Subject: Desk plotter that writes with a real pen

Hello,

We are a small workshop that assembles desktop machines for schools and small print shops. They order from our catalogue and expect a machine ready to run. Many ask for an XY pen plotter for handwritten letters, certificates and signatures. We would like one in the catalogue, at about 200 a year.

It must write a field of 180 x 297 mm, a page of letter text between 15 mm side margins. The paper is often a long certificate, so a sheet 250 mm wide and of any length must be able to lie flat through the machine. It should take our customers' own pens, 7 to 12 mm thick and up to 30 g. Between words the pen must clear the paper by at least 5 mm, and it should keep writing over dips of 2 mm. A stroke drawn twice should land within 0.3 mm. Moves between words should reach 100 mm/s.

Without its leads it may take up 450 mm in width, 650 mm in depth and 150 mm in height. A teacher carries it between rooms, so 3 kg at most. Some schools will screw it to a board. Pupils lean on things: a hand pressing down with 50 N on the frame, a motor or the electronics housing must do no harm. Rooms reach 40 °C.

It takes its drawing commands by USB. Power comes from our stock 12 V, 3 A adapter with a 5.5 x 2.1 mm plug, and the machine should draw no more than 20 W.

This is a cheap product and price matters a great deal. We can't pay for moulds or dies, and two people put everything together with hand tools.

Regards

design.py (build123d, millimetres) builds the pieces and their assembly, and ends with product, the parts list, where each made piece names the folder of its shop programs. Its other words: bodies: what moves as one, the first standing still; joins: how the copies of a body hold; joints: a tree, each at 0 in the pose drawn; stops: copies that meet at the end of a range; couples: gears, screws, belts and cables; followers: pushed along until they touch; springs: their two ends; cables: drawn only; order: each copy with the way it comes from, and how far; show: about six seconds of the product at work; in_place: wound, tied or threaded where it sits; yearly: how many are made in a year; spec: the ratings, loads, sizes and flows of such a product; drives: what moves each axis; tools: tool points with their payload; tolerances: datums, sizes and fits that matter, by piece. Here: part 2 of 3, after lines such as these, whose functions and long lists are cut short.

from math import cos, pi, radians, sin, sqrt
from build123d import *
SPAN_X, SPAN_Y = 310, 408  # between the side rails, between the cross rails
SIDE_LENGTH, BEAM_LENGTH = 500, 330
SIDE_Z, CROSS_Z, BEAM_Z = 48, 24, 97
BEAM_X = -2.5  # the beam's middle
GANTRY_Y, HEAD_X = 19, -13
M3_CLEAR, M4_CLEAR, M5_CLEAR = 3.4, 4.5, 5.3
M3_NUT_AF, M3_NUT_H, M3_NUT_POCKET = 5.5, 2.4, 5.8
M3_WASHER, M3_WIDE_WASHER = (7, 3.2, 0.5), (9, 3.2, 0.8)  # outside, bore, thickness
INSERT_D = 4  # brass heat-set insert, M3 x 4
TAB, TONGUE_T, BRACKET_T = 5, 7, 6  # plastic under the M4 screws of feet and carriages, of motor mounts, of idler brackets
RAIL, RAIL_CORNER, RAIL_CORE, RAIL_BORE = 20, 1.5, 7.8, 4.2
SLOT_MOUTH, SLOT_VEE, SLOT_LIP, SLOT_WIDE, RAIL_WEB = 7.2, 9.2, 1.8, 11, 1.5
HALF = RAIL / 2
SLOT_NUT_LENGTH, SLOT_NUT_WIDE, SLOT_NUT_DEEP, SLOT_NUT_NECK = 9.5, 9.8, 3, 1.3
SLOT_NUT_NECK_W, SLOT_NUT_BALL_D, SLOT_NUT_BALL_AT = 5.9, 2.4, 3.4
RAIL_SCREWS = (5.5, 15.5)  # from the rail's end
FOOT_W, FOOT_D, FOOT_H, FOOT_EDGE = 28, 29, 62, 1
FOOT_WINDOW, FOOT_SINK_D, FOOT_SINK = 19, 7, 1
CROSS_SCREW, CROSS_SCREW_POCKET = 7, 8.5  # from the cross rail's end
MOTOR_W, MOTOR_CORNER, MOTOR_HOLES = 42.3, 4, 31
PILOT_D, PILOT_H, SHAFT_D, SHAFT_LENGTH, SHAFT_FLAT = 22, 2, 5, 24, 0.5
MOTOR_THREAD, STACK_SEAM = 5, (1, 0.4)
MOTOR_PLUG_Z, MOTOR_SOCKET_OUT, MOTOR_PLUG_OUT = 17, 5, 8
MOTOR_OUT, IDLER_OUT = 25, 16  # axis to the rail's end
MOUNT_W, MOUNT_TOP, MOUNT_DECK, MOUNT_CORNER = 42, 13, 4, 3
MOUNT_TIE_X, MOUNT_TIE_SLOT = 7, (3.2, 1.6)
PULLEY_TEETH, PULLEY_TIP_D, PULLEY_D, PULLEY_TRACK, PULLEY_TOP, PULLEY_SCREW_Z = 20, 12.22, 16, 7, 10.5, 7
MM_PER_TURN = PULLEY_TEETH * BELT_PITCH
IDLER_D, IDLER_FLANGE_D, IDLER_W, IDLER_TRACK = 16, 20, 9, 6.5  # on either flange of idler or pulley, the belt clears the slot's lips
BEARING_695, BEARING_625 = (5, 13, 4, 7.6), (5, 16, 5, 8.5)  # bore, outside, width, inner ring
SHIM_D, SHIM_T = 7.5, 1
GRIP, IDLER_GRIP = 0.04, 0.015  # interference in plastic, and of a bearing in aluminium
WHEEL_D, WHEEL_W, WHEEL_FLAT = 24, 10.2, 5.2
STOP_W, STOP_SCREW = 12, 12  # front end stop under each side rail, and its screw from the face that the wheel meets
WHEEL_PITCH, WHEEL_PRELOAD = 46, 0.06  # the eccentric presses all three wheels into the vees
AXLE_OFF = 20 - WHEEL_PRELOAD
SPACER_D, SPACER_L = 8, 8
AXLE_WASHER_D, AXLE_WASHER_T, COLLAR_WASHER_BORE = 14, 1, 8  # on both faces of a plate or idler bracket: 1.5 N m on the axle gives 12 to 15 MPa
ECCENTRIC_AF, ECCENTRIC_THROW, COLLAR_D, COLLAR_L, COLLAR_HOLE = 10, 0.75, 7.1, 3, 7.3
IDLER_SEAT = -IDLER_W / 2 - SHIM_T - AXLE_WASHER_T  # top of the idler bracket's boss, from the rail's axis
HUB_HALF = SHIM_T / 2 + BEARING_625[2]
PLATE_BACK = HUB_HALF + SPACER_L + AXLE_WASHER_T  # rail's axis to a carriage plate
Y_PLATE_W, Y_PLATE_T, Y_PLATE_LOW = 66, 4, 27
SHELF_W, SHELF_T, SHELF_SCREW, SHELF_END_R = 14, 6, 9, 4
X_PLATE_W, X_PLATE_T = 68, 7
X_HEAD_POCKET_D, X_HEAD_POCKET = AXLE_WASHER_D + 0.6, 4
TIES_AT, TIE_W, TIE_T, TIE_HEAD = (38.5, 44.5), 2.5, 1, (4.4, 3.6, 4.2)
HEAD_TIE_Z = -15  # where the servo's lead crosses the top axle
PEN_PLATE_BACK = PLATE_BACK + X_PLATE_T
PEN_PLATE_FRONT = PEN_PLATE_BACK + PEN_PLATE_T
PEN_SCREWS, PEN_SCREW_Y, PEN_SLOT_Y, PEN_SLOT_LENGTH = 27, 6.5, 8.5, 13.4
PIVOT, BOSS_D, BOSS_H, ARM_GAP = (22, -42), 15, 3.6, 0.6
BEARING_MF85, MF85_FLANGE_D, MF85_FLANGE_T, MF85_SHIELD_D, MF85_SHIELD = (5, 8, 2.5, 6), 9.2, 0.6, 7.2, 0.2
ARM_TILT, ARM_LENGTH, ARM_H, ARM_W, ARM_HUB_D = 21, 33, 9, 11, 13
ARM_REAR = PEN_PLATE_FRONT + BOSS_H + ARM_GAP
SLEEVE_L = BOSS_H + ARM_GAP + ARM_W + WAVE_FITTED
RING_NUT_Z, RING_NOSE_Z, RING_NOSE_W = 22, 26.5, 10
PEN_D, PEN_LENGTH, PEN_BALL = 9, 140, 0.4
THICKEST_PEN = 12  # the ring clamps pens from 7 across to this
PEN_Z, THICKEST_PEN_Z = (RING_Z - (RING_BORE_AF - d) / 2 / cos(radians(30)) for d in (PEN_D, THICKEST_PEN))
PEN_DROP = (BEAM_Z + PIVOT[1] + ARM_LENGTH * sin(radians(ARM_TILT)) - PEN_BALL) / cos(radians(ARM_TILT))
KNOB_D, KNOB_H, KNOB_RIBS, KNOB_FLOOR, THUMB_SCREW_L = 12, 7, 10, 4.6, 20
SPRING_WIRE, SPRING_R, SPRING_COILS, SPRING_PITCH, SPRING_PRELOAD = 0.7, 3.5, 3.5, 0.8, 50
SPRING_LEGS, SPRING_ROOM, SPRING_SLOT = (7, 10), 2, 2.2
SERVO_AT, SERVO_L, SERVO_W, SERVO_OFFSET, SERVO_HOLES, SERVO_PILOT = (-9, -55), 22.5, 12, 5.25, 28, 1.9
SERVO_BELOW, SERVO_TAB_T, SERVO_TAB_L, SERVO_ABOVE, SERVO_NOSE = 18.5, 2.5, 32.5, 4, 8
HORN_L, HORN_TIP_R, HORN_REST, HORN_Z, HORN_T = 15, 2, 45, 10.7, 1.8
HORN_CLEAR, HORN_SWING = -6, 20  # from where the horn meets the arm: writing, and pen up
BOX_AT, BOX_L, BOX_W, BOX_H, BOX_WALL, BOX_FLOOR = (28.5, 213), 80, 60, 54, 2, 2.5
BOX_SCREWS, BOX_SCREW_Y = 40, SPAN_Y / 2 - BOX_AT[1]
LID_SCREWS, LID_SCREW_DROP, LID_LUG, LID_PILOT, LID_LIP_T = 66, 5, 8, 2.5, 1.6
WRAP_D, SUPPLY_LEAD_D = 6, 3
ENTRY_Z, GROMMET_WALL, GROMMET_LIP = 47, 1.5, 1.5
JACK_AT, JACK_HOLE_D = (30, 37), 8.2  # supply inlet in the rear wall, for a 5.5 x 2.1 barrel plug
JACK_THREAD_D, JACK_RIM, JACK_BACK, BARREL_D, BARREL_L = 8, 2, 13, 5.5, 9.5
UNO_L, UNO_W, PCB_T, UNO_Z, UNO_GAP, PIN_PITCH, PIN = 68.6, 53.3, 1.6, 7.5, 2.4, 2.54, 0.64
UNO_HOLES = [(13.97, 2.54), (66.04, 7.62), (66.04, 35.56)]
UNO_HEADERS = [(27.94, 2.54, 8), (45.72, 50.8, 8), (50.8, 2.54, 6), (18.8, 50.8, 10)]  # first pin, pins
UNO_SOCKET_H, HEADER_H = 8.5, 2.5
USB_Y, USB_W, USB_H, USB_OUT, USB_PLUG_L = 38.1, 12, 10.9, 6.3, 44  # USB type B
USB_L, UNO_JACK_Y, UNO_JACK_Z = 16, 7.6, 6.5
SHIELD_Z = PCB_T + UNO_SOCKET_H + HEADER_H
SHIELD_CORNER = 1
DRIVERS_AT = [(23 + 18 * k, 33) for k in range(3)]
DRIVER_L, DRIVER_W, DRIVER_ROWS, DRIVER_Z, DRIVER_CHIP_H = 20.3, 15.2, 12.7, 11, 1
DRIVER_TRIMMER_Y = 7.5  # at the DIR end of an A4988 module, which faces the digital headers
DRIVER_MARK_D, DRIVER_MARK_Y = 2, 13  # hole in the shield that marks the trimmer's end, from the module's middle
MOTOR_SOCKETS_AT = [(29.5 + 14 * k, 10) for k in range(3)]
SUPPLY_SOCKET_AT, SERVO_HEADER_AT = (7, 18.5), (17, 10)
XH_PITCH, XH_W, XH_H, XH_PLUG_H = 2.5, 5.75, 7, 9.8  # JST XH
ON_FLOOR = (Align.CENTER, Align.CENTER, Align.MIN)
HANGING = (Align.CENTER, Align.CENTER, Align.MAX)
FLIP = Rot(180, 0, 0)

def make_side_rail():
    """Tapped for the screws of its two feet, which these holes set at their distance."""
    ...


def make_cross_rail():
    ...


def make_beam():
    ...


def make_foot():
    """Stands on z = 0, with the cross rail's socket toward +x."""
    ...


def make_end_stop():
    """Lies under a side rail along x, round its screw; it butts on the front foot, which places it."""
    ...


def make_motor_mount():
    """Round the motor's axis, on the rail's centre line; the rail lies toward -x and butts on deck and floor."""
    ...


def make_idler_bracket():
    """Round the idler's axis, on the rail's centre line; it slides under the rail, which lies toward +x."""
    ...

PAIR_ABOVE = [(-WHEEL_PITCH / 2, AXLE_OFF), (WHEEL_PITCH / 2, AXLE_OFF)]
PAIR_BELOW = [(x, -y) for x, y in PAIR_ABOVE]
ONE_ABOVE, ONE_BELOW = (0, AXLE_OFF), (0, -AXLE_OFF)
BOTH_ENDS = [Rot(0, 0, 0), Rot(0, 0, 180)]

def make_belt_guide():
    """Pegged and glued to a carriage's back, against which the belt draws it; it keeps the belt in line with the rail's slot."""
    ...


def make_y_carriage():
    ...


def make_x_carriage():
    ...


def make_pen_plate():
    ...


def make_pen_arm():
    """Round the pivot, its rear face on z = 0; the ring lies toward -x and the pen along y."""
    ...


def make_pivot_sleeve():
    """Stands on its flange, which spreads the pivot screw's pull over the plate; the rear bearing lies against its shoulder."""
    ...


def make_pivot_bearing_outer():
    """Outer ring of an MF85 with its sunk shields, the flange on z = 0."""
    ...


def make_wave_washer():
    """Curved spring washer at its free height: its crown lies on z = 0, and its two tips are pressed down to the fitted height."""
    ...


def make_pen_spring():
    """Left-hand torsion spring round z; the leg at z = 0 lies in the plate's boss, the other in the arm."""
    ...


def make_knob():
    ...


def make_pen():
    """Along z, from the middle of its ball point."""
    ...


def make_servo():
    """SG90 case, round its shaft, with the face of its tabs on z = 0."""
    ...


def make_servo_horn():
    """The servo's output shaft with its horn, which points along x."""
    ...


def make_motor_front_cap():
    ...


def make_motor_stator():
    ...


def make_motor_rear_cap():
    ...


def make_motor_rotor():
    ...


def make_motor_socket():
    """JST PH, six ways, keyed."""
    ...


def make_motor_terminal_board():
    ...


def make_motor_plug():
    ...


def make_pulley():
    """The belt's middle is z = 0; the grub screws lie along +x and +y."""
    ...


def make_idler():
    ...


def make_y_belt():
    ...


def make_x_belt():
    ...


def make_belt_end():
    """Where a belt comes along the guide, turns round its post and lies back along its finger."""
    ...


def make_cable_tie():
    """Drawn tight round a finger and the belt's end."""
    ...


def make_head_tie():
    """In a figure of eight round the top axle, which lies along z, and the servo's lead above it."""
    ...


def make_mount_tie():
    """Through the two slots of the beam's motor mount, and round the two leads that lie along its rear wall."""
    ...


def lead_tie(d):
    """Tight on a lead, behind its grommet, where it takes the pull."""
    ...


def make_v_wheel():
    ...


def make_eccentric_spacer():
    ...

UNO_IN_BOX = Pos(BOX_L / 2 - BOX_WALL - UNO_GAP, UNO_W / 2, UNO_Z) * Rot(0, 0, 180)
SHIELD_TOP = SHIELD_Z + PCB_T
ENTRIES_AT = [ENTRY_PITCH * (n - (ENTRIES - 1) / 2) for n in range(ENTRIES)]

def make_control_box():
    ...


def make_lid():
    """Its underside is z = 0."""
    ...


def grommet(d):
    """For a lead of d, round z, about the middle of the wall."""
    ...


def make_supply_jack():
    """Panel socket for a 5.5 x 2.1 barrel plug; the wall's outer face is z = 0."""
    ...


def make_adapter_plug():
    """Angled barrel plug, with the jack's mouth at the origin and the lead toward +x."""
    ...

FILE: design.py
def make_controller():
    """Uno R3, with its corner at the origin."""
    with BuildPart() as uno:
        Box(UNO_L, UNO_W, PCB_T, align=Align.MIN)
        with Locations(*UNO_HOLES):
            Hole(1.6)
        with Locations((0, 0, PCB_T)):
            with Locations((-1.9, UNO_JACK_Y)):  # its own supply jack, unused
                Box(12.8, 8.8, USB_H, align=(Align.MIN, Align.CENTER, Align.MIN))
                with Locations(Pos(0, 0, UNO_JACK_Z) * Rot(0, 90, 0)):
                    Cylinder(3.15, BARREL_L, align=ON_FLOOR, mode=Mode.SUBTRACT)
                    Cylinder(1, BARREL_L, align=ON_FLOOR)
            with Locations((46, 16.5)):
                Box(35, 9, 7, align=ON_FLOOR)
            with Locations((20, 34)):
                Box(5, 5, 1, align=ON_FLOOR)
            with Locations((18, 9.5), (25, 9.5)):
                Cylinder(3.1, 5.5, align=ON_FLOOR)
            for x, y, pins in UNO_HEADERS:
                with Locations((x + (pins - 1) * PIN_PITCH / 2, y)):
                    Box(pins * PIN_PITCH, 2.5, UNO_SOCKET_H, align=ON_FLOOR)
                    with Locations((0, 0, UNO_SOCKET_H)), GridLocations(PIN_PITCH, 0, pins, 1):
                        Box(PIN - GRIP, PIN - GRIP, 6.5, align=HANGING, mode=Mode.SUBTRACT)
    return uno.part


def make_usb_socket():
    with BuildPart() as socket:
        with Locations((-USB_OUT, USB_Y, PCB_T + USB_H / 2)):
            Box(USB_L, USB_W, USB_H, align=(Align.MIN, Align.CENTER, Align.CENTER))
            Box(9, 8.4, 7.6, align=(Align.MIN, Align.CENTER, Align.CENTER), mode=Mode.SUBTRACT)
    return socket.part


def make_usb_plug():
    """Type B, with the socket's mouth at the origin and the lead toward +x."""
    with BuildPart() as plug:
        with Locations((-9, 0, 0)):
            Box(12, 8.4 + GRIP, 7.6 + GRIP, align=(Align.MIN, Align.CENTER, Align.CENTER))
        with BuildSketch(Plane.YZ.offset(2)):
            RectangleRounded(14, 11.5, 2.5)
        extrude(amount=28)
        with Locations(Plane.YZ.offset(30)):
            Cone(3.8, 2.6, USB_PLUG_L - 30, align=ON_FLOOR)
            for k in range(4):  # ribs of the bend relief
                with Locations((0, 0, 1.2 + 3.2 * k)):
                    Cylinder(4.8 - 0.4 * k, 2, align=ON_FLOOR)
    return plug.part


def make_driver_shield():
    with BuildPart() as board:
        with BuildSketch():
            RectangleRounded(UNO_L, UNO_W, SHIELD_CORNER, align=Align.MIN)
            with Locations(*[(x, y + DRIVER_MARK_Y) for x, y in DRIVERS_AT]):
                Circle(DRIVER_MARK_D / 2, mode=Mode.SUBTRACT)
        extrude(amount=PCB_T)
    return board.part


def pin_header(pins):
    """Hangs under the shield, its first pin at the origin."""
    with BuildPart() as header:
        with Locations(((pins - 1) * PIN_PITCH / 2, 0)):
            Box(pins * PIN_PITCH, 2.5, HEADER_H, align=HANGING)
            with GridLocations(PIN_PITCH, 0, pins, 1):
                Box(PIN, PIN, HEADER_H + 6, align=HANGING)
    return header.part


def make_stepper_driver():
    """A4988 module on its two socket strips."""
    with BuildPart() as driver:
        with GridLocations(DRIVER_ROWS, 0, 2, 1):
            Box(2.5, DRIVER_L, DRIVER_Z, align=ON_FLOOR)
        with Locations((0, 0, DRIVER_Z)):
            Box(DRIVER_W, DRIVER_L, PCB_T, align=ON_FLOOR)
        with Locations((0, 0, DRIVER_Z + PCB_T)):
            Box(5, 5, DRIVER_CHIP_H, align=ON_FLOOR)
            with Locations((0, DRIVER_TRIMMER_Y)):  # current trimmer
                Cylinder(1.6, 1.3, align=ON_FLOOR)
    return driver.part


def make_heat_sink():
    with BuildPart() as sink:
        Box(9, 9, 5, align=ON_FLOOR)
        with Locations((0, 0, 1.2)), GridLocations(2, 0, 4, 1):
            Box(1.1, 9, 5, align=ON_FLOOR, mode=Mode.SUBTRACT)
    return sink.part


def xh_socket(ways):
    length = (ways + 1) * XH_PITCH
    with BuildPart() as socket:
        Box(length, XH_W, XH_H, align=ON_FLOOR)
        with Locations((0, 0, 2)):
            Box(length - 1.6, XH_W - 1.6, XH_H, align=ON_FLOOR, mode=Mode.SUBTRACT)
            with Locations((0, XH_W / 2)), GridLocations((ways - 1) * XH_PITCH, 0, 2, 1):  # keyways
                Box(1.2, 2, XH_H, align=ON_FLOOR, mode=Mode.SUBTRACT)
    return socket.part


def xh_plug(ways):
    with BuildPart() as plug:
        with Locations((0, 0, 2)):
            Box((ways + 1) * XH_PITCH - 1.6 + GRIP, XH_W - 1.6 + GRIP, XH_PLUG_H - 2, align=ON_FLOOR)
            with Locations((0, XH_W / 2 - 0.6)), GridLocations((ways - 1) * XH_PITCH, 0, 2, 1):
                Box(1, 1, XH_PLUG_H - 2, align=ON_FLOOR)
    return plug.part


# ---------------------------------------------------------------- standard parts

def ring(outside, bore, height):
    with BuildPart() as part:
        Cylinder(outside / 2, height, align=ON_FLOOR)
        Hole(bore / 2)
    return part.part


def bearing(sizes):
    """Inner ring, and outer ring with its shields."""
    bore, outside, width, inner = sizes
    return ring(inner, bore, width), ring(outside, inner + 0.04, width)


def screw(d, length, head_d, head_h, dome, key=None):
    """The head is rounded by dome, and has a hexagon socket for a key, or else a cross recess."""
    with BuildPart() as part:
        Cylinder(head_d / 2, head_h, align=ON_FLOOR)
        fillet(part.edges().sort_by(Axis.Z)[-1], dome)
        Cylinder(d / 2, length, align=HANGING)
        chamfer(part.edges().sort_by(Axis.Z)[0], 0.12 * d)
        with BuildSketch(Plane.XY.offset(head_h)):
            if key:
                RegularPolygon(key / 2, 6, major_radius=False)
            else:
                Rectangle(head_d / 2, d / 5)
                Rectangle(d / 5, head_d / 2)
        extrude(amount=-0.55 * head_h, mode=Mode.SUBTRACT)
    return part.part


def nut(d, flats, height, collar=0.0):
    with BuildPart() as part:
        with BuildSketch():
            RegularPolygon(flats / 2, 6, major_radius=False)
        extrude(amount=height)
        Cone(flats / 2, flats / 2 + height, height, align=ON_FLOOR, mode=Mode.INTERSECT)
        if collar:
            with Locations((0, 0, height)):
                Cone(0.47 * flats, 0.4 * flats, collar, align=ON_FLOOR)
        Hole(d / 2)
    return part.part


def make_thumb_screw():
    with BuildPart() as part:
        with BuildSketch():
            RegularPolygon(M3_NUT_AF / 2, 6, major_radius=False)
        extrude(amount=2)
        Cylinder(1.5, THUMB_SCREW_L, align=HANGING)
    return part.part


def make_insert():
    with BuildPart() as part:
        Cylinder(INSERT_D / 2, 4, align=HANGING)
        Hole(1.5)
    return part.part


def make_grub_screw():
    with BuildPart() as part:
        Cylinder(1.5, 4, align=HANGING)
        chamfer(part.edges().sort_by(Axis.Z)[0], 0.36)
        with BuildSketch():
            RegularPolygon(0.75, 6, major_radius=False)
        extrude(amount=-1.6, mode=Mode.SUBTRACT)
    return part.part


def slot_nut(d):
    """For the 20 series slot; the rail's face is z = 0, and the rail lies along x. A sprung ball on the slot's floor keeps it where it is put."""
    neck, under = SLOT_NUT_NECK_W / 2, -SLOT_LIP
    right = [(neck, under + SLOT_NUT_NECK), (neck, under), (SLOT_NUT_WIDE / 2, under), (SLOT_NUT_WIDE / 2, under - 1.6), (3.5, under - SLOT_NUT_DEEP)]
    with BuildPart() as part:
        with BuildSketch(Plane.YZ):
            Polygon(*[(-y, z) for y, z in right], *right[::-1], align=None)
        extrude(amount=SLOT_NUT_LENGTH / 2, both=True)
        with Locations((SLOT_NUT_BALL_AT, 0, RAIL_CORE / 2 - HALF)):
            Sphere(SLOT_NUT_BALL_D / 2, align=ON_FLOOR)
        Hole(d / 2)
    return part.part


# ---------------------------------------------------------------- places

SIDES = (-1, 1)
FEET = [Pos(sx * SPAN_X / 2, sy * SPAN_Y / 2) * Rot(0, 0, 90 + 90 * sx) for sy in SIDES for sx in SIDES]
# The three belt axes, left, right and beam: x runs along the rail toward its motor.
AXES = [*[(Pos(sx * SPAN_X / 2, 0, SIDE_Z) * Rot(0, 0, 90), SIDE_LENGTH) for sx in SIDES], (Pos(BEAM_X, GANTRY_Y, BEAM_Z), BEAM_LENGTH)]
MOUNTS = [at * Pos(length / 2 + MOTOR_OUT, 0) for at, length in AXES]
IDLERS = [at * Pos(-length / 2 - IDLER_OUT, 0) for at, length in AXES]
MOTORS = [at * Pos(0, 0, MOUNT_TOP) * Rot(0, 0, turn) for at, turn in zip(MOUNTS, (-90, 90, 90))]
PULLEYS = [at * Pos(0, 0, -MOUNT_TOP) for at in MOTORS]
MOTOR_SCREWS = [(x * MOTOR_HOLES / 2, y * MOTOR_HOLES / 2) for x in SIDES for y in SIDES]

Y_CARRIAGES = [Plane((sx * SPAN_X / 2, GANTRY_Y, SIDE_Z), (0, -sx, 0), (-sx, 0, 0)).location for sx in SIDES]
HEAD = Plane((HEAD_X, GANTRY_Y, BEAM_Z), (1, 0, 0), (0, -1, 0)).location
CARRIAGES = [*Y_CARRIAGES, HEAD]
# Three wheels a carriage; the third runs on the eccentric.
WHEELS = [*[at * Pos(*xy) for at in Y_CARRIAGES for xy in (*PAIR_ABOVE, ONE_BELOW)], *[HEAD * Pos(*xy) for xy in (*PAIR_BELOW, ONE_ABOVE)]]
ARM = HEAD * Pos(*PIVOT, ARM_REAR) * Rot(0, 0, -ARM_TILT)
PEN = ARM * Pos(-ARM_LENGTH, -PEN_DROP, PEN_Z) * Rot(-90, 0, 0)
THUMB_SCREW = ARM * Pos(-ARM_LENGTH, 0, PEN_Z + PEN_D / 2 + THUMB_SCREW_L)
SPRING = ARM * Pos(0, 0, -(ARM_GAP + SPRING_COILS * SPRING_PITCH) / 2)
SERVO = HEAD * Pos(*SERVO_AT, PEN_PLATE_BACK)

BOX = Pos(*BOX_AT, CROSS_Z + HALF)
UNO = BOX * UNO_IN_BOX
ON_SHIELD = UNO * Pos(0, 0, SHIELD_TOP)
USB_PLUG = UNO * Pos(-USB_OUT, USB_Y, PCB_T + USB_H / 2) * Rot(0, 0, 180)
BOX_FIXINGS = [BOX * Pos(sx * BOX_SCREWS / 2, BOX_SCREW_Y) for sx in SIDES]
GROMMETS = [BOX * Pos(x, (BOX_W - BOX_WALL) / 2, ENTRY_Z) * Rot(-90, 0, 0) for x in ENTRIES_AT]
JACK = BOX * Pos(JACK_AT[0], BOX_W / 2, JACK_AT[1]) * Rot(-90, 0, 0)
ADAPTER_PLUG = JACK * Pos(0, 0, JACK_RIM) * Rot(0, 0, 180)
LEAD_TIES = [at * Pos(0, 0, -(BOX_WALL + TIE_HEAD[0]) / 2 - GROMMET_LIP) * Rot(0, 90, 0) for at in GROMMETS]
HEAD_TIE = HEAD * Pos(*ONE_ABOVE, HEAD_TIE_Z)
MOUNT_TIE = MOUNTS[2] * Pos(MOUNT_TIE_X, 0)
# Travel: at the rear the upper wheels meet the feet; at the front the lower wheels meet stops that keep the thickest pen off the
# cross rail: 300 in all. The head runs from shelf to shelf: 185.
Y_REAR = SPAN_Y / 2 - FOOT_D / 2 - WHEEL_PITCH / 2 - sqrt((WHEEL_D / 2) ** 2 - (SIDE_Z + AXLE_OFF - FOOT_H + FOOT_EDGE) ** 2)
Y_FRONT = -SPAN_Y / 2 + HALF + ARM_REAR + THICKEST_PEN_Z + THICKEST_PEN / 2 + 1
STOP_Y = Y_FRONT - sqrt((WHEEL_D / 2) ** 2 - (AXLE_OFF - HALF - TAB) ** 2)
STOP_L = STOP_Y + (SPAN_Y - FOOT_D) / 2
X_REACH = SPAN_X / 2 - PLATE_BACK - SHELF_W - X_PLATE_W / 2
# Places on a rail's underside where an M4 screw holds a piece.
FOOT_FIXINGS = [at * Pos(CROSS_SCREW, 0, CROSS_Z - HALF) * FLIP for at in FEET]
MOUNT_FIXINGS = [at * Pos(-MOTOR_OUT - s, 0, -HALF) * FLIP for at in MOUNTS for s in RAIL_SCREWS]
BRACKET_FIXINGS = [at * Pos(IDLER_OUT + s, 0, -HALF) * FLIP for at in IDLERS for s in RAIL_SCREWS]
SHELF_FIXINGS = [Pos(sx * (SPAN_X / 2 - PLATE_BACK - SHELF_SCREW), GANTRY_Y, BEAM_Z - HALF) * FLIP for sx in SIDES]
STOP_FIXINGS = [Pos(sx * SPAN_X / 2, STOP_Y - STOP_SCREW, SIDE_Z - HALF) * Rot(0, 0, 90) * FLIP for sx in SIDES]

if __name__ == "__main__":
    side_rail, cross_rail, foot = make_side_rail(), make_cross_rail(), make_foot()
    mount, bracket, y_carriage = make_motor_mount(), make_idler_bracket(), make_y_carriage()
    front_cap, stator, rear_cap, rotor = make_motor_front_cap(), make_motor_stator(), make_motor_rear_cap(), make_motor_rotor()
    motor_socket, terminal_board, motor_plug = make_motor_socket(), make_motor_terminal_board(), make_motor_plug()
    pulley, grub_screw, idler, y_belt = make_pulley(), make_grub_screw(), make_idler(), make_y_belt()
    belt_end, cable_tie, v_wheel, eccentric = make_belt_end(), make_cable_tie(), make_v_wheel(), make_eccentric_spacer()
    belt_guide, end_stop, wrap_grommet, wrap_tie = make_belt_guide(), make_end_stop(), grommet(WRAP_D), lead_tie(WRAP_D)
    wheel_inner, wheel_outer = bearing(BEARING_625)
    idler_inner, idler_outer = bearing(BEARING_695)
    pivot_inner, pivot_outer = bearing(BEARING_MF85)[0], make_pivot_bearing_outer()
    shim, spacer, insert = ring(SHIM_D, 5.1, SHIM_T), ring(SPACER_D, 5.1, SPACER_L), make_insert()
    m3_washer, m4_washer = ring(*M3_WASHER), ring(9, 4.3, 0.8)
    axle_washer, collar_washer = (ring(AXLE_WASHER_D, bore, AXLE_WASHER_T) for bore in (M5_CLEAR, COLLAR_WASHER_BORE))
    m3_nut, m5_lock_nut = nut(3, M3_NUT_AF, M3_NUT_H), nut(5, 8, 4.7, 1.5)
    m4_slot_nut = slot_nut(4)
    foot_screw, plate_screw, board_screw, pivot_screw = (screw(3, length, 5.6, 2.4, 1.3) for length in (20, 10, 6, 30))
    box_screw, rail_screw, end_screw = (screw(4, length, 7.6, 2.2, 1.8, 2.5) for length in (8, 10, 12))
    motor_screw, idler_screw = screw(3, 8, 5.5, 3, 0.3, 2.5), screw(5, 30, 9.5, 3.7, 2)
    y_axle, x_axle, top_axle = screw(5, 45, 8.5, 5, 0.5, 4), screw(5, 35, 9.5, 2.75, 2.3, 3), screw(5, 40, 9.5, 2.75, 2.3, 3)
    servo_screw, lid_screw = screw(2.2, 7, 4.2, 1.8, 0.8), screw(2.9, 9.5, 5.5, 2.4, 1.1)
    driver, heat_sink, header_8, lead_socket, lead_plug = make_stepper_driver(), make_heat_sink(), pin_header(8), xh_socket(4), xh_plug(4)
    headers = [UNO * Pos(x, y, SHIELD_Z) for x, y, _ in UNO_HEADERS]
    wheel_bearings = [at * Pos(0, 0, z) for at in WHEELS for z in (SHIM_T / 2, -HUB_HALF)]
    idler_bearings = [at * Pos(0, 0, z) for at in IDLERS for z in (SHIM_T / 2, -IDLER_W / 2)]
    grub_screws = (Pos(SHAFT_D / 2 - SHAFT_FLAT + 4, 0) * Rot(0, 90, 0), Pos(0, SHAFT_D / 2 + 4) * Rot(-90, 0, 0))
    axle_seats = [at * Pos(0, 0, PLATE_BACK + Y_PLATE_T if k < 6 else PEN_PLATE_BACK - X_HEAD_POCKET) for k, at in enumerate(WHEELS)]
    plain_wheels = [at for k, at in enumerate(WHEELS) if k % 3 < 2]
    motor_seats = [at * Pos(*xy, M3_WASHER[2] - MOUNT_DECK) * FLIP for at in MOTORS for xy in MOTOR_SCREWS]
    pivot = HEAD * Pos(*PIVOT)
    pivot_bearings = [ARM * Pos(0, 0, SPRING_ROOM), ARM * Pos(0, 0, ARM_W) * FLIP]

    assembly = Compound(children=[
        *[at * side_rail for at, _ in AXES[:2]],  # Side rail
        *[Pos(0, sy * SPAN_Y / 2, CROSS_Z) * cross_rail for sy in SIDES],  # Cross rail
        AXES[2][0] * make_beam(),  # Beam-1
        *[at * foot for at in FEET],  # Foot
        *[at * Pos(0, 0, FOOT_H - FOOT_SINK) * foot_screw for at in FEET],  # Foot screw
        *[at * Pos(0, 0, TAB) * rail_screw for at in FOOT_FIXINGS + SHELF_FIXINGS + STOP_FIXINGS],  # Rail screw
        *[at * end_stop for at in STOP_FIXINGS],  # End stop
        *[at * Pos(0, 0, TONGUE_T) * end_screw for at in MOUNT_FIXINGS],  # Mount screw
        *[at * Pos(0, 0, BRACKET_T) * m4_washer for at in BRACKET_FIXINGS],  # Bracket washer
        *[at * Pos(0, 0, BRACKET_T + 0.8) * end_screw for at in BRACKET_FIXINGS],  # Bracket screw
        *[at * m4_slot_nut for at in FOOT_FIXINGS + MOUNT_FIXINGS + BRACKET_FIXINGS + SHELF_FIXINGS + BOX_FIXINGS + STOP_FIXINGS],  # Slot nut M4
        *[at * mount for at in MOUNTS],  # Motor mount
        *[at * front_cap for at in MOTORS],  # Motor front cap
        *[at * stator for at in MOTORS],  # Motor stator
        *[at * rear_cap for at in MOTORS],  # Motor rear cap
        *[at * rotor for at in MOTORS],  # Motor rotor
        *[at * motor_socket for at in MOTORS],  # Motor socket
        *[at * terminal_board for at in MOTORS],  # Motor terminal board
        *[at * motor_plug for at in MOTORS],  # Motor plug
        *[at * m3_washer for at in motor_seats],  # Motor washer
        *[at * Pos(0, 0, M3_WASHER[2]) * motor_screw for at in motor_seats],  # Motor screw
        MOUNT_TIE * make_mount_tie(),  # Mount tie-1
        *[at * pulley for at in PULLEYS],  # Pulley
        *[at * Pos(0, 0, PULLEY_SCREW_Z) * way * grub_screw for at in PULLEYS for way in grub_screws],  # Grub screw
        *[at * bracket for at in IDLERS],  # Idler bracket
        *[at * idler for at in IDLERS],  # Idler
        *[at * idler_inner for at in idler_bearings],  # Idler bearing inner
        *[at * idler_outer for at in idler_bearings],  # Idler bearing outer
        *[at * Pos(0, 0, z) * shim for at in IDLERS for z in (-IDLER_W / 2 - SHIM_T, -SHIM_T / 2, IDLER_W / 2)],  # Idler shim
        *[at * Pos(0, 0, IDLER_W / 2 + SHIM_T) * idler_screw for at in IDLERS],  # Idler screw
        *[at * Pos(0, 0, -HALF - BRACKET_T) * FLIP * axle_washer for at in IDLERS],  # Idler washer
        *[at * Pos(0, 0, IDLER_SEAT) * axle_washer for at in IDLERS],  # Idler washer
        *[at * Pos(0, 0, -HALF - BRACKET_T - AXLE_WASHER_T) * FLIP * m5_lock_nut for at in IDLERS],  # Idler nut
        *[at * y_belt for at in IDLERS[:2]],  # Y belt
        IDLERS[2] * make_x_belt(),  # X belt-1
        *[at * end * belt_end for at in CARRIAGES for end in BOTH_ENDS],  # Belt end
        *[at * Pos(sx * s, 0) * cable_tie for at in CARRIAGES for sx in (1, -1) for s in TIES_AT],  # Cable tie
        *[at * y_carriage for at in Y_CARRIAGES],  # Y carriage
        HEAD * make_x_carriage(),  # X carriage-1
        *[at * belt_guide for at in CARRIAGES],  # Belt guide
        *[at * v_wheel for at in WHEELS],  # V-wheel
        *[at * wheel_inner for at in wheel_bearings],  # Wheel bearing inner
        *[at * wheel_outer for at in wheel_bearings],  # Wheel bearing outer
        *[at * Pos(0, 0, -SHIM_T / 2) * shim for at in WHEELS],  # Wheel shim
        *[at * Pos(0, 0, HUB_HALF) * spacer for at in plain_wheels],  # Spacer
        *[at * Pos(0, 0, HUB_HALF) * eccentric for at in WHEELS[2::3]],  # Eccentric spacer
        *[at * axle_washer for at in axle_seats],  # Axle washer
        *[at * Pos(0, 0, PLATE_BACK) * FLIP * axle_washer for at in plain_wheels],  # Axle washer
        *[at * Pos(ECCENTRIC_THROW, 0, PLATE_BACK) * FLIP * collar_washer for at in WHEELS[2::3]],  # Collar washer
        *[at * Pos(0, 0, AXLE_WASHER_T) * y_axle for at in axle_seats[:6]],  # Y axle
        *[at * Pos(0, 0, AXLE_WASHER_T) * x_axle for at in axle_seats[6:8]],  # X axle
        axle_seats[8] * Pos(0, 0, AXLE_WASHER_T) * top_axle,  # Top axle-1
        HEAD_TIE * make_head_tie(),  # Head tie-1
        *[at * Pos(0, 0, -HUB_HALF) * FLIP * m5_lock_nut for at in WHEELS],  # Axle nut
        HEAD * make_pen_plate(),  # Pen plate-1
        *[HEAD * Pos(sx * PEN_SCREWS / 2, PEN_SCREW_Y, PEN_PLATE_FRONT) * plate_screw for sx in SIDES],  # Plate screw
        *[HEAD * Pos(sx * PEN_SCREWS / 2, PEN_SCREW_Y, PEN_PLATE_BACK) * insert for sx in SIDES],  # Plate insert
        SERVO * make_servo(),  # Servo-1
        SERVO * Rot(0, 0, HORN_REST) * make_servo_horn(),  # Servo horn-1
        *[SERVO * Pos(SERVO_OFFSET + sx * SERVO_HOLES / 2, 0, -SERVO_TAB_T) * FLIP * servo_screw for sx in SIDES],  # Servo screw
        pivot * Pos(0, 0, PEN_PLATE_FRONT) * make_pivot_sleeve(),  # Pivot sleeve-1
        *[at * pivot_inner for at in pivot_bearings],  # Pivot bearing inner
        *[at * pivot_outer for at in pivot_bearings],  # Pivot bearing outer
        pivot * Pos(0, 0, ARM_REAR + ARM_W) * make_wave_washer(),  # Wave washer-1
        pivot * Pos(0, 0, PEN_PLATE_FRONT + SLEEVE_L) * m3_washer,  # Pivot washer-1
        pivot * Pos(0, 0, PEN_PLATE_FRONT + SLEEVE_L + M3_WASHER[2]) * pivot_screw,  # Pivot screw-1
        pivot * Pos(0, 0, PEN_PLATE_BACK) * FLIP * ring(*M3_WIDE_WASHER),  # Pivot nut washer-1
        pivot * Pos(0, 0, PEN_PLATE_BACK - M3_WIDE_WASHER[2]) * FLIP * nut(3, M3_NUT_AF, M3_NUT_H, 1.6),  # Pivot nut-1
        SPRING * make_pen_spring(),  # Pen spring-1
        ARM * make_pen_arm(),  # Pen arm-1
        ARM * Pos(-ARM_LENGTH, 0, RING_NUT_Z + 0.2 + M3_NUT_H) * FLIP * Rot(0, 0, 30) * m3_nut,  # Thumb nut-1
        THUMB_SCREW * make_thumb_screw(),  # Thumb screw-1
        THUMB_SCREW * Pos(0, 0, -KNOB_FLOOR) * make_knob(),  # Knob-1
        THUMB_SCREW * Pos(0, 0, -KNOB_FLOOR) * FLIP * nut(3, M3_NUT_AF, 1.5),  # Knob nut-1
        PEN * make_pen(),  # Pen-1
        BOX * make_control_box(),  # Control box-1
        *[at * Pos(0, 0, BOX_FLOOR) * m4_washer for at in BOX_FIXINGS],  # Box washer
        *[at * Pos(0, 0, BOX_FLOOR + 0.8) * box_screw for at in BOX_FIXINGS],  # Box screw
        *[at * wrap_grommet for at in GROMMETS],  # Grommet
        *[at * wrap_tie for at in LEAD_TIES],  # Lead tie
        JACK * make_supply_jack(),  # Supply jack-1
        JACK * Pos(0, 0, -BOX_WALL) * FLIP * Rot(0, 0, 30) * nut(JACK_THREAD_D, 13, 4),  # Jack nut-1
        ADAPTER_PLUG * make_adapter_plug(),  # Adapter plug-1
        BOX * Pos(0, 0, BOX_H) * make_lid(),  # Lid-1
        *[BOX * Pos(sx * LID_SCREWS / 2, BOX_W / 2, BOX_H - LID_SCREW_DROP) * Rot(-90, 0, 0) * lid_screw for sx in SIDES],  # Lid screw
        *[UNO * Pos(*xy) * insert for xy in UNO_HOLES],  # Insert
        *[UNO * Pos(*xy, PCB_T) * board_screw for xy in UNO_HOLES],  # Board screw
        UNO * make_controller(),  # Controller-1
        UNO * make_usb_socket(),  # USB socket-1
        USB_PLUG * make_usb_plug(),  # USB plug-1
        UNO * Pos(0, 0, SHIELD_Z) * make_driver_shield(),  # Driver shield-1
        *[at * header_8 for at in headers[:2]],  # Header 8
        headers[2] * pin_header(6),  # Header 6-1
        headers[3] * pin_header(10),  # Header 10-1
        *[ON_SHIELD * Pos(*xy) * driver for xy in DRIVERS_AT],  # Stepper driver
        *[ON_SHIELD * Pos(*xy, DRIVER_Z + PCB_T + DRIVER_CHIP_H) * heat_sink for xy in DRIVERS_AT],  # Heat sink
        *[ON_SHIELD * Pos(*xy) * lead_socket for xy in MOTOR_SOCKETS_AT],  # Lead socket
        *[ON_SHIELD * Pos(*xy) * lead_plug for xy in MOTOR_SOCKETS_AT],  # Lead plug
        ON_SHIELD * Pos(*SUPPLY_SOCKET_AT) * xh_socket(2),  # Supply socket-1
        ON_SHIELD * Pos(*SUPPLY_SOCKET_AT) * xh_plug(2),  # Supply plug-1
        ON_SHIELD * Pos(*SERVO_HEADER_AT) * xh_socket(3),  # Servo header-1
        ON_SHIELD * Pos(*SERVO_HEADER_AT) * xh_plug(3),  # Servo plug-1
    ])

# ---------------------------------------------------------------- product

def copies(name, *numbers):
    return [f"{name}-{n}" for n in numbers]


def run(first, count):
    return range(first, first + count)


def point(place, *xyz):
    return [round(v, 3) + 0.0 for v in (place * Pos(*xyz)).position]


def way(place, *xyz):
    return [round(v, 4) + 0.0 for v in (place * Pos(*xyz)).position - place.position]


def put(names, side, travel):
    return {"put": [names] if isinstance(names, str) else names, "from": side, "travel": travel}


def made(folder, material, finish, **more):
    return {"folder": folder, "material": material, "finish": finish, **more}


def bought(name, material, finish, **more):
    return {"bought": name, "material": material, "finish": finish, **more}


def tapped(d, pitch, start, end):
    return {"male": False, "d": d, "pitch": pitch, "from": list(start), "to": list(end)}


UP, DOWN, LEFT, RIGHT, FRONT, REAR = [0, 0, 1], [0, 0, -1], [-1, 0, 0], [1, 0, 0], [0, -1, 0], [0, 1, 0]
ORANGE, BLACK, WHITE, ANODISED = "#ff7418 plastic", "black plastic", "white plastic", "black anodised"
STEPPER = "NEMA 17 stepper motor 42 x 24, 1.8 deg, 1 A, 3.6 ohm, 0.17 N m"
SERVO_NAME, UNO_NAME = "SG90 micro servo 5 V, 0.16 N m, with horn", "Uno R3 controller board, 7 to 12 V"
BELT_NAME, TIE_NAME = "GT2 timing belt 6 mm, glass cord, cut from the roll", "cable tie 2.5 x 100, trimmed"
MOTOR_PARTS = ("Motor front cap", "Motor stator", "Motor rear cap", "Motor socket", "Motor terminal board")
AXIS_NAMES = ("left", "right", "beam")

# Drives: each 20-tooth pulley moves its belt 40 mm a turn. The drivers are set to 0.7 A peak, which gives half of the motor's
# holding torque; it then takes 2 W and runs 22 K over the room, well under what its printed mount bears. The gantry asks about 4 N.
# Each belt is set to 12 N a run.
HOLDING_NM, RUNNING_NM, SERVO_STALL_NM = 0.084, 0.063, 0.16
PULLEY_R = MM_PER_TURN / (2 * pi)
BELT_RATED, BELT_PEAK = round(1000 * RUNNING_NM / PULLEY_R, 1), round(1000 * HOLDING_NM / PULLEY_R, 1)
Y_RANGE = [round(Y_FRONT - GANTRY_Y, 2), round(Y_REAR - GANTRY_Y, 2)]
X_RANGE = [-X_REACH - HEAD_X, X_REACH - HEAD_X]
PEN_LIFT = 8
HAND_PUSH = 50  # newtons, of a hand that leans on the machine


def fixed_drive_parts(k):
    """What axis k's rail carries at its two ends, less what turns."""
    return [*(f"{name}-{k}" for name in (*MOTOR_PARTS, "Motor plug", "Motor mount", "Idler bracket", "Idler screw", "Idler washer", "Idler nut")),
            *copies("Motor screw", *run(4 * k - 3, 4)), *copies("Motor washer", *run(4 * k - 3, 4)),
            *copies("Idler bearing inner", 2 * k - 1, 2 * k), *copies("Idler shim", *run(3 * k - 2, 3)), f"Idler washer-{k + 3}",
            *(copy for name in ("Mount screw", "Bracket screw", "Bracket washer") for copy in copies(name, 2 * k - 1, 2 * k)),
            *copies("Slot nut M4", *run(3 + 2 * k, 2), *run(9 + 2 * k, 2))]


def axle(w):
    return f"Y axle-{w}" if w <= 6 else f"X axle-{w - 6}" if w <= 8 else "Top axle-1"


def standoff(w):
    return f"Spacer-{w - w // 3}" if w % 3 else f"Eccentric spacer-{w // 3}"


def standoff_washer(w):
    return f"Axle washer-{9 + w - w // 3}" if w % 3 else f"Collar washer-{w // 3}"


def carriage_plate(k):
    return f"Y carriage-{k}" if k < 3 else "X carriage-1"


def carriage_parts(k):
    wheels = run(3 * k - 2, 3)
    return [carriage_plate(k), f"Belt guide-{k}", *map(axle, wheels), *map(standoff, wheels), *copies("Axle nut", *wheels), *copies("Wheel shim", *wheels),
            *copies("Axle washer", *wheels), *map(standoff_washer, wheels), *copies("Wheel bearing inner", *run(6 * k - 5, 6)),
            *copies("Belt end", 2 * k - 1, 2 * k), *copies("Cable tie", *run(4 * k - 3, 4))]


def bearing_steps(kind, n, middle_shim, place):
    """Two bearings pressed into a wheel from its two sides, with a shim between them."""
    return [put([f"{kind} bearing inner-{2 * n}", f"{kind} bearing outer-{2 * n}"], way(place, 0, 0, -1), 10), put(middle_shim, way(place, 0, 0, 1), 10),
            put([f"{kind} bearing inner-{2 * n - 1}", f"{kind} bearing outer-{2 * n - 1}"], way(place, 0, 0, 1), 10)]


def wheel_steps(w, on_rail=False):
    """Axle, washers, spacer, wheel and nut; a wheel that goes onto its rail is offered up from below before its axle."""
    at = WHEELS[w - 1]
    front, back = way(at, 0, 0, 1), way(at, 0, 0, -1)
    build = {"group": f"wheel {w}", "steps": [{"put": [f"V-wheel-{w}"]}, *bearing_steps("Wheel", w, f"Wheel shim-{w}", at)]}
    bolt = [put(f"Axle washer-{w}", front, 10), put(axle(w), front, 50)]
    if on_rail:
        steps = [put(standoff_washer(w), back, 15), put(standoff(w), back, 15), put(f"@wheel {w}", DOWN, 14), *bolt]
    else:
        steps = [*bolt, put(standoff_washer(w), back, 45), put(standoff(w), back, 45), put(f"@wheel {w}", back, 40)]
    return [build, *steps, put(f"Axle nut-{w}", back, 25)]


def drive_steps(k):
    """Motor and idler of axis k, each built on its printed piece and screwed under its end of the rail."""
    at, motor = AXES[k - 1][0], MOTORS[k - 1]
    ahead, behind = way(at, 1, 0, 0), way(at, -1, 0, 0)
    return [
        {"group": f"drive {k}", "steps": [
            {"put": [f"{name}-{k}" for name in (*MOTOR_PARTS, "Motor rotor")]}, put(f"Pulley-{k}", DOWN, 25),
            put(f"Grub screw-{2 * k - 1}", way(motor, 1, 0, 0), 10), put(f"Grub screw-{2 * k}", way(motor, 0, 1, 0), 10),
            put(f"Motor mount-{k}", DOWN, 30), put(copies("Motor washer", *run(4 * k - 3, 4)), DOWN, 30), put(copies("Motor screw", *run(4 * k - 3, 4)), DOWN, 35)]},
        put(f"Slot nut M4-{4 + 2 * k}", ahead, 25), put(f"Slot nut M4-{3 + 2 * k}", ahead, 15),
        put(f"@drive {k}", ahead, 30), put(copies("Mount screw", 2 * k - 1, 2 * k), DOWN, 14),
        {"group": f"idler wheel {k}", "steps": [{"put": [f"Idler-{k}"]}, *bearing_steps("Idler", k, f"Idler shim-{3 * k - 1}", IDLERS[k - 1])]},
        {"group": f"idler {k}", "steps": [
            {"put": [f"Idler bracket-{k}"]}, put(f"Idler washer-{k + 3}", UP, 10), put(f"Idler shim-{3 * k - 2}", UP, 10),
            put(f"@idler wheel {k}", UP, 15), put(f"Idler shim-{3 * k}", UP, 10),
            put(f"Idler screw-{k}", UP, 35), put(f"Idler washer-{k}", DOWN, 15), put(f"Idler nut-{k}", DOWN, 15)]},
        put(f"Slot nut M4-{10 + 2 * k}", behind, 25), put(f"Slot nut M4-{9 + 2 * k}", behind, 15),
        put(f"@idler {k}", behind, 30), put(copies("Bracket washer", 2 * k - 1, 2 * k), DOWN, 5), put(copies("Bracket screw", 2 * k - 1, 2 * k), DOWN, 14)]


def belt_name(k):
    return f"Y belt-{k}" if k < 3 else "X belt-1"


def belt_steps(k):
    return [{"put": [belt_name(k)], "in_place": "threaded"}, {"put": copies("Belt end", 2 * k - 1, 2 * k), "in_place": "threaded"},
            {"put": copies("Cable tie", *run(4 * k - 3, 4)), "in_place": "tied"}]


def end_steps(n, box_nuts=()):
    """A cross rail with its two feet."""
    left, right = 2 * n - 1, 2 * n
    return [{"put": [f"Cross rail-{n}"]}, *(put(nut_name, RIGHT, 170) for nut_name in box_nuts),
            put(f"Slot nut M4-{left}", LEFT, 15), put(f"Slot nut M4-{right}", RIGHT, 15),
            put(f"Foot-{left}", LEFT, 20), put(f"Foot-{right}", RIGHT, 20), put(copies("Rail screw", left, right), DOWN, 22)]


def lead(d, *stations):
    """Each station is a body and a point, and a direction where the lead is guided."""
    return {"d": d, "finish": "black rubber", "through": [list(station) for station in stations]}


def along(body, points):
    return [(body, list(p)) for p in points]


def from_shield(socket_at):
    return "frame", point(ON_SHIELD, *socket_at, XH_PLUG_H), UP


def out_of_box(n):
    """Through entry n's tie and grommet."""
    return ("frame", point(LEAD_TIES[n - 1]), REAR), ("frame", point(GROMMETS[n - 1], 0, 0, BOX_WALL), REAR)


def through_mount_tie(side):
    """The upper (1) or lower (-1) of the two leads."""
    return "gantry", point(MOUNT_TIE, 0, (MOUNT_W + WRAP_D) / 2, side * WRAP_D / 2), LEFT


def into_motor(k, body="frame"):
    return body, point(MOTORS[k - 1], MOTOR_W / 2 + MOTOR_PLUG_OUT, 0, MOTOR_PLUG_Z), way(MOTORS[k - 1], -1, 0, 0)


def beside(points):
    """The way of a second lead in the same bundle."""
    return [(x + 2, y + 1, z) for x, y, z in points]


# The ways of the leads. The long loop lies on the table and pays out as the gantry comes forward; the servo's arch is 300 long from
# tie to tie, which are 288 apart with the head at its left stop.
LEFT_LEAD = [(-4, 261, 74), (-30, 268, 66), (-62, 288, 70), (-94, 288, 78)]
RIGHT_LEAD = [(22, 275, 68), (24, 303, 48), (52, 314, 35), (73, 305, 16), (79, 285, 4), (70, 265, 8), (57, 268, 22), (58, 278, 46), (80, 281, 67), (104, 277, 73)]
BEAM_LEAD, SERVO_LEAD = [(38, 287, 86)], [(46, 288, 84)]
LOOP_REAR = [(64, 346, 61), (110, 375, 19), (174, 323, 5), (222, 224, 4)]
LOOP_FRONT = [(252, 150, 4), (238, 108, 25), (221, 68, 78)]
MOTOR_LOOP = [(177, 49, 99), (173, 61, 112), (183, 63, 125)]
SERVO_ARCH = [(176, 47, 109), (168, 44, 138), (153, 12, 168), (126, -16, 180)]
SERVO_RISE, SERVO_DROP = [(80, -10, 168), (32, 20, 146), (6, 33, 130)], [(-28, 38, 108), (-26, 41, 65)]
USB_LEAD = [(130, 198, 56), (142, 195, 65), (166, 193, 65), (190, 180, 50), (224, 176, 22), (255, 184, 4), (282, 190, 2)]
SUPPLY_LEAD = [(26, 263, 72), (42, 290, 76), (58, 318, 74), (62, 344, 56), (40, 358, 34), (18, 385, 14), (1, 440, 2), (-5, 470, 2), (1, 515, 2), (14, 552, 2), (-14, 580, 2)]

HEADER_NAMES = ["Header 8-1", "Header 8-2", "Header 6-1", "Header 10-1"]
ON_BOARD = [*copies("Stepper driver", 1, 2, 3), *copies("Lead socket", 1, 2, 3), "Supply socket-1", "Servo header-1"]

product = {
    "name": "XY handwriting plotter, field 180 x 297",
    "yearly": 200,
    "pieces": {
        "Side rail": made("side_rail", "aluminium 6063-T6", ANODISED),
        "Cross rail": made("cross_rail", "aluminium 6063-T6", ANODISED),
        "Beam": made("beam", "aluminium 6063-T6", ANODISED),
        "Foot": made("foot", "PETG", ORANGE),
        "End stop": made("end_stop", "PETG", BLACK),
        "Motor mount": made("motor_mount", "PETG", BLACK),
        "Idler bracket": made("idler_bracket", "PETG", BLACK),
        "Y carriage": made("y_carriage", "PETG", BLACK),
        "X carriage": made("x_carriage", "PETG", BLACK),
        "Belt guide": made("belt_guide", "PETG", BLACK),
        "Pen plate": made("pen_plate", "PETG", ORANGE),
        "Pen arm": made("pen_arm", "PETG", ORANGE),
        "Knob": made("knob", "PETG", "#e0201c plastic"),
        "Pivot sleeve": made("pivot_sleeve", "brass C360", "brass"),
        "Pen spring": made("pen_spring", "spring steel", "steel", flexible=True),
        "Control box": made("control_box", "PETG", BLACK),
        "Lid": made("lid", "PETG", BLACK),
        "Driver shield": made("driver_shield", "FR4", "#b3201c plastic"),
        "Motor front cap": bought(STEPPER, "aluminium A380", "aluminium", grams=28, threads=[tapped(3, 0.5, (*xy, 0), (*xy, MOTOR_THREAD)) for xy in MOTOR_SCREWS]),
        "Motor stator": bought(STEPPER, "electrical steel M400-50A", "black paint", grams=58),
        "Motor rear cap": bought(STEPPER, "aluminium A380", "aluminium", grams=28),
        "Motor rotor": bought(STEPPER, "steel C45", "steel", grams=25),
        "Motor socket": bought(STEPPER, "PA6", WHITE, grams=0.5),
        "Motor terminal board": bought(STEPPER, "FR4", "#4c7a2c plastic", grams=0.5),
        "Motor plug": bought("JST PHR-6 plug, 2 A", "PA6", WHITE),
        "Pulley": bought("GT2 pulley, 20 teeth, bore 5", "aluminium 6061-T6", "aluminium", threads=[
            tapped(3, 0.5, (x * SHAFT_D / 2, y * SHAFT_D / 2, PULLEY_SCREW_Z), (x * PULLEY_D / 2, y * PULLEY_D / 2, PULLEY_SCREW_Z)) for x, y in ((1, 0), (0, 1))]),
        "Idler": bought("flanged smooth idler 16 x 6.5 for two 695 bearings", "aluminium 6061-T6", "aluminium"),
        "Y belt": bought(BELT_NAME, "rubber CR", "black rubber"),
        "X belt": bought(BELT_NAME, "rubber CR", "black rubber"),
        "Belt end": bought(BELT_NAME, "rubber CR", "black rubber"),
        **{name: bought(TIE_NAME, "PA6", BLACK, flexible=True) for name in ("Cable tie", "Head tie", "Mount tie")},
        "Lead tie": bought(TIE_NAME, "PA6", BLACK),
        "Grommet": bought("slit grommet for a 6 mm lead, hole 9, wall 2", "rubber CR", "black rubber"),
        "V-wheel": bought("solid V-wheel 24 x 10.2 for two 625 bearings", "acetal (POM)", BLACK),
        "Wheel bearing inner": {"bought": "BEARING 625"},
        "Wheel bearing outer": {"bought": "BEARING 625"},
        "Idler bearing inner": {"bought": "BEARING 695"},
        "Idler bearing outer": {"bought": "BEARING 695"},
        **{f"Pivot bearing {name}": bought("flanged ball bearing MF85ZZ, 5 x 8 x 2.5", "bearing steel 100Cr6", "steel") for name in ("inner", "outer")},
        "Wave washer": bought("curved spring washer 5.1 x 7 x 0.15, free height 0.9", "spring steel", "steel", flexible=True),
        "Pivot nut washer": bought("wide washer M3, 3.2 x 9 x 0.8", "mild steel S235", "zinc steel"),
        **{name: bought("wide washer M5, 5.3 x 14 x 1", "mild steel S235", "blackened steel") for name in ("Axle washer", "Idler washer")},
        "Collar washer": bought("shim ring 8 x 14 x 1", "steel DC01", "blackened steel"),
        "Wheel shim": bought("precision shim 5 x 7.5 x 1", "steel DC01", "steel"),
        "Idler shim": bought("precision shim 5 x 7.5 x 1", "steel DC01", "steel"),
        "Spacer": bought("spacer 5 x 8 x 8, black anodised", "aluminium 6061-T6", ANODISED),
        "Eccentric spacer": bought("eccentric spacer 5 x 8, 10 across flats", "free-cutting steel 11SMnPb30", "blackened steel"),
        "Slot nut M4": bought("T-slot nut M4 with spring ball, 20 series", "mild steel S235", "zinc steel", threads=[tapped(4, 0.7, (0, 0, SLOT_NUT_NECK - SLOT_LIP), (0, 0, -SLOT_LIP - SLOT_NUT_DEEP))]),
        **{name: {"bought": size} for name, size in {
            "Foot screw": "ISO7045 M3x20", "Rail screw": "ISO7380 M4x10", "Motor screw": "ISO4762 M3x8", "Grub screw": "ISO4026 M3x4",
            "Motor washer": "ISO7089 M3", "Mount screw": "ISO7380 M4x12", "Bracket screw": "ISO7380 M4x12", "Bracket washer": "ISO7089 M4",
            "Idler nut": "ISO7040 M5", "Axle nut": "ISO7040 M5", "Knob nut": "ISO4035 M3",
            "Plate screw": "ISO7045 M3x10", "Plate insert": "INSERT M3x4", "Servo screw": "TAPPING 2.2x7",
            "Pivot washer": "ISO7089 M3", "Pivot screw": "ISO7045 M3x30", "Pivot nut": "ISO10511 M3", "Thumb nut": "ISO4032 M3", "Thumb screw": "ISO4017 M3x20",
            "Box washer": "ISO7089 M4", "Box screw": "ISO7380 M4x8", "Lid screw": "TAPPING 2.9x9.5", "Insert": "INSERT M3x4", "Board screw": "ISO7045 M3x6",
            "Supply jack": "JACK 5.5x2.1", "Jack nut": "ISO4035 M8x1"}.items()},
        "Idler screw": {"bought": "ISO7045 M5x30", "finish": "brass"},
        "Y axle": {"bought": "ISO4762 M5x45", "finish": "blackened steel"},
        "X axle": {"bought": "ISO7380 M5x35", "finish": "blackened steel"},
        "Top axle": {"bought": "ISO7380 M5x40", "finish": "blackened steel"},
        "Servo": bought(SERVO_NAME, "ABS", "#1f3fa8 plastic", grams=8),
        "Servo horn": bought(SERVO_NAME, "acetal (POM)", WHITE, grams=1),
        "Pen": bought("fine-liner pen 9 x 140", "PP", "#26262a plastic", grams=9),
        "Controller": bought(UNO_NAME, "FR4", "#12608c plastic", grams=22),
        "USB socket": bought(UNO_NAME, "steel DC01", "steel", grams=3),
        "USB plug": bought("USB A to B lead, moulded type B plug", "PVC", BLACK, grams=9),
        **{f"Header {n}": bought(f"pin header 1 x {n}, 2.54", "PA6", BLACK) for n in (6, 8, 10)},
        "Stepper driver": bought("A4988 stepper driver module on socket strips, 8 to 35 V, 2 A", "FR4", "#2f7a3a plastic", grams=3),
        "Heat sink": bought("self-adhesive heat sink 9 x 9 x 5", "aluminium 6063-T6", "aluminium"),
        "Lead socket": bought("JST B4B-XH-A socket, 3 A", "PA6", WHITE),
        "Lead plug": bought("JST XHP-4 plug, 3 A", "PA6", WHITE),
        "Supply socket": bought("JST B2B-XH-A socket, 3 A", "PA6", WHITE),
        "Supply plug": bought("JST XHP-2 plug, 3 A", "PA6", WHITE),
        "Adapter plug": bought("angled 5.5 x 2.1 barrel plug of the 12 V 3 A adapter", "PVC", BLACK, grams=4),
        "Servo header": bought("JST B3B-XH-A socket, 3 A", "PA6", WHITE),
        "Servo plug": bought("JST XHP-3 plug, 3 A", "PA6", WHITE),
    },
    "bodies": {
        "frame": ["Side rail-1"],
        "gantry": ["Beam-1", "X belt-1", "Mount tie-1", *copies("Rail screw", 5, 6), *copies("Slot nut M4", 17, 18), *fixed_drive_parts(3), *carriage_parts(1), *carriage_parts(2)],
        "head": [*carriage_parts(3), "Pen plate-1", "Servo-1", "Pivot sleeve-1", "Pivot washer-1", "Pivot screw-1", "Pivot nut-1", "Pen spring-1", "Head tie-1",
                 "Wave washer-1", "Pivot nut washer-1", *copies("Pivot bearing inner", 1, 2), *copies("Plate screw", 1, 2), *copies("Plate insert", 1, 2), *copies("Servo screw", 1, 2)],
        "horn": ["Servo horn-1"],
        "pen arm": ["Pen arm-1", "Pen-1", "Thumb nut-1", "Thumb screw-1", "Knob-1", "Knob nut-1", *copies("Pivot bearing outer", 1, 2)],
        **{f"{name} rotor": [f"Motor rotor-{k}", f"Pulley-{k}", *copies("Grub screw", 2 * k - 1, 2 * k)] for k, name in enumerate(AXIS_NAMES, 1)},
        **{f"{name} idler": [f"Idler-{k}", *copies("Idler bearing outer", 2 * k - 1, 2 * k)] for k, name in enumerate(AXIS_NAMES, 1)},
        **{f"wheel {w}": [f"V-wheel-{w}", *copies("Wheel bearing outer", 2 * w - 1, 2 * w)] for w in run(1, 9)},
    },
    "joins": [
        *([f"Wheel bearing outer-{n}", f"V-wheel-{(n + 1) // 2}", "press"] for n in run(1, 18)),
        *([f"Idler bearing outer-{n}", f"Idler-{(n + 1) // 2}", "press"] for n in run(1, 6)),
        *([name, "Pen arm-1", "press"] for name in copies("Pivot bearing outer", 1, 2)),
        *([f"Belt guide-{k}", carriage_plate(k), "glue"] for k in (1, 2, 3)),
        *([f"Cable tie-{n}", f"Belt end-{(n + 1) // 2}", "tie"] for n in run(1, 12)),
        *([f"Cable tie-{n}", carriage_plate((n + 3) // 4), "tie"] for n in run(1, 12)),
        *([f"{plug}-{k}", f"{socket}-{k}", "press"] for plug, socket in (("Motor plug", "Motor socket"), ("Lead plug", "Lead socket")) for k in (1, 2, 3)),
        *([name, "Control box-1", "press"] for name in copies("Insert", 1, 2, 3)),
        *([name, "X carriage-1", "press"] for name in copies("Plate insert", 1, 2)),
        *([name, "Driver shield-1", "solder"] for name in HEADER_NAMES + ON_BOARD),
        *([name, "Controller-1", "press"] for name in HEADER_NAMES),
        *([f"Heat sink-{k}", f"Stepper driver-{k}", "glue"] for k in (1, 2, 3)),
        ["Supply plug-1", "Supply socket-1", "press"], ["Servo plug-1", "Servo header-1", "press"], ["USB plug-1", "USB socket-1", "press"],
        ["Adapter plug-1", "Supply jack-1", "press"], ["USB socket-1", "Controller-1", "solder"],
        ["Head tie-1", "Top axle-1", "tie"], ["Mount tie-1", "Motor mount-3", "tie"],
    ],
    "joints": [
        {"name": "y", "type": "slide", "on": "frame", "moves": "gantry", "at": [0, GANTRY_Y, SIDE_Z], "axis": REAR, "range": Y_RANGE},
        {"name": "x", "type": "slide", "on": "gantry", "moves": "head", "at": point(HEAD), "axis": RIGHT, "range": X_RANGE},
        {"name": "servo", "type": "hinge", "on": "head", "moves": "horn", "at": point(SERVO, 0, 0, SERVO_NOSE), "axis": FRONT, "range": [HORN_CLEAR, HORN_SWING]},
        {"name": "pen lift", "type": "hinge", "on": "head", "moves": "pen arm", "at": point(ARM, 0, 0, ARM_W / 2), "axis": REAR, "range": [0, PEN_LIFT]},
        *({"name": f"{name} {wheel}", "type": "hinge", "on": "gantry" if name == "beam" else "frame", "moves": f"{name} {wheel}", "at": point(at), "axis": UP}
          for wheel, places in (("rotor", MOUNTS), ("idler", IDLERS)) for name, at in zip(AXIS_NAMES, places)),
        *({"name": f"wheel {w}", "type": "hinge", "on": "gantry" if w <= 6 else "head", "moves": f"wheel {w}", "at": point(at), "axis": way(at, 0, 0, 1)}
          for w, at in enumerate(WHEELS, 1)),
    ],
    "stops": [
        {"joint": "y", "at": Y_RANGE[0], "between": ["V-wheel-3", "End stop-1"]},
        {"joint": "y", "at": Y_RANGE[1], "between": ["V-wheel-2", "Foot-3"]},
        {"joint": "x", "at": X_RANGE[0], "between": ["X carriage-1", "Y carriage-1"]},
        {"joint": "x", "at": X_RANGE[1], "between": ["X carriage-1", "Y carriage-2"]},
    ],
    "couples": [
        *({"follows": f"{name} rotor", "drive": "x" if name == "beam" else "y", "ratio": sense * 360 / MM_PER_TURN,
           "between": [f"Pulley-{k}", f"Belt end-{2 * k}"], "belt": belt_name(k)} for k, (name, sense) in enumerate(zip(AXIS_NAMES, (1, -1, 1)), 1)),
        *({"follows": f"{name} idler", "drive": f"{name} rotor", "between": [f"Idler-{k}", f"Pulley-{k}"], "belt": belt_name(k)} for k, name in enumerate(AXIS_NAMES, 1)),
        *({"follows": f"wheel {w}", "drive": "y" if w <= 6 else "x", "friction": True, "between": [f"V-wheel-{w}", ("Side rail-1", "Side rail-2", "Beam-1")[(w - 1) // 3]]} for w in run(1, 9)),
    ],
    # The spring presses the pen on the paper with 0.55 N. The horn lifts it 7 mm, and draws clear for writing, so that it can follow a dip of 3 mm.
    "followers": [{"joint": "pen lift", "between": ["Pen arm-1", "Servo horn-1"], "toward": -1}],
    "springs": [{"copy": "Pen spring-1", "from": ["head", point(SPRING, -SPRING_LEGS[0], SPRING_R, 0)],
                 "to": ["pen arm", point(SPRING, -SPRING_LEGS[1], -SPRING_R, SPRING_COILS * SPRING_PITCH)]}],
    "drives": [
        *({"joint": joint, "by": [f"Motor stator-{k}", f"Motor rotor-{k}"], "rated": BELT_RATED, "peak": BELT_PEAK, "speed": 100} for k, joint in enumerate("yyx", 1)),
        {"joint": "servo", "by": ["Servo-1", "Servo horn-1"], "rated": 0.05, "peak": SERVO_STALL_NM, "speed": 600},
    ],
    "tools": [{"on": "Pen-1", "at": point(PEN), "payload_kg": 0.03}],
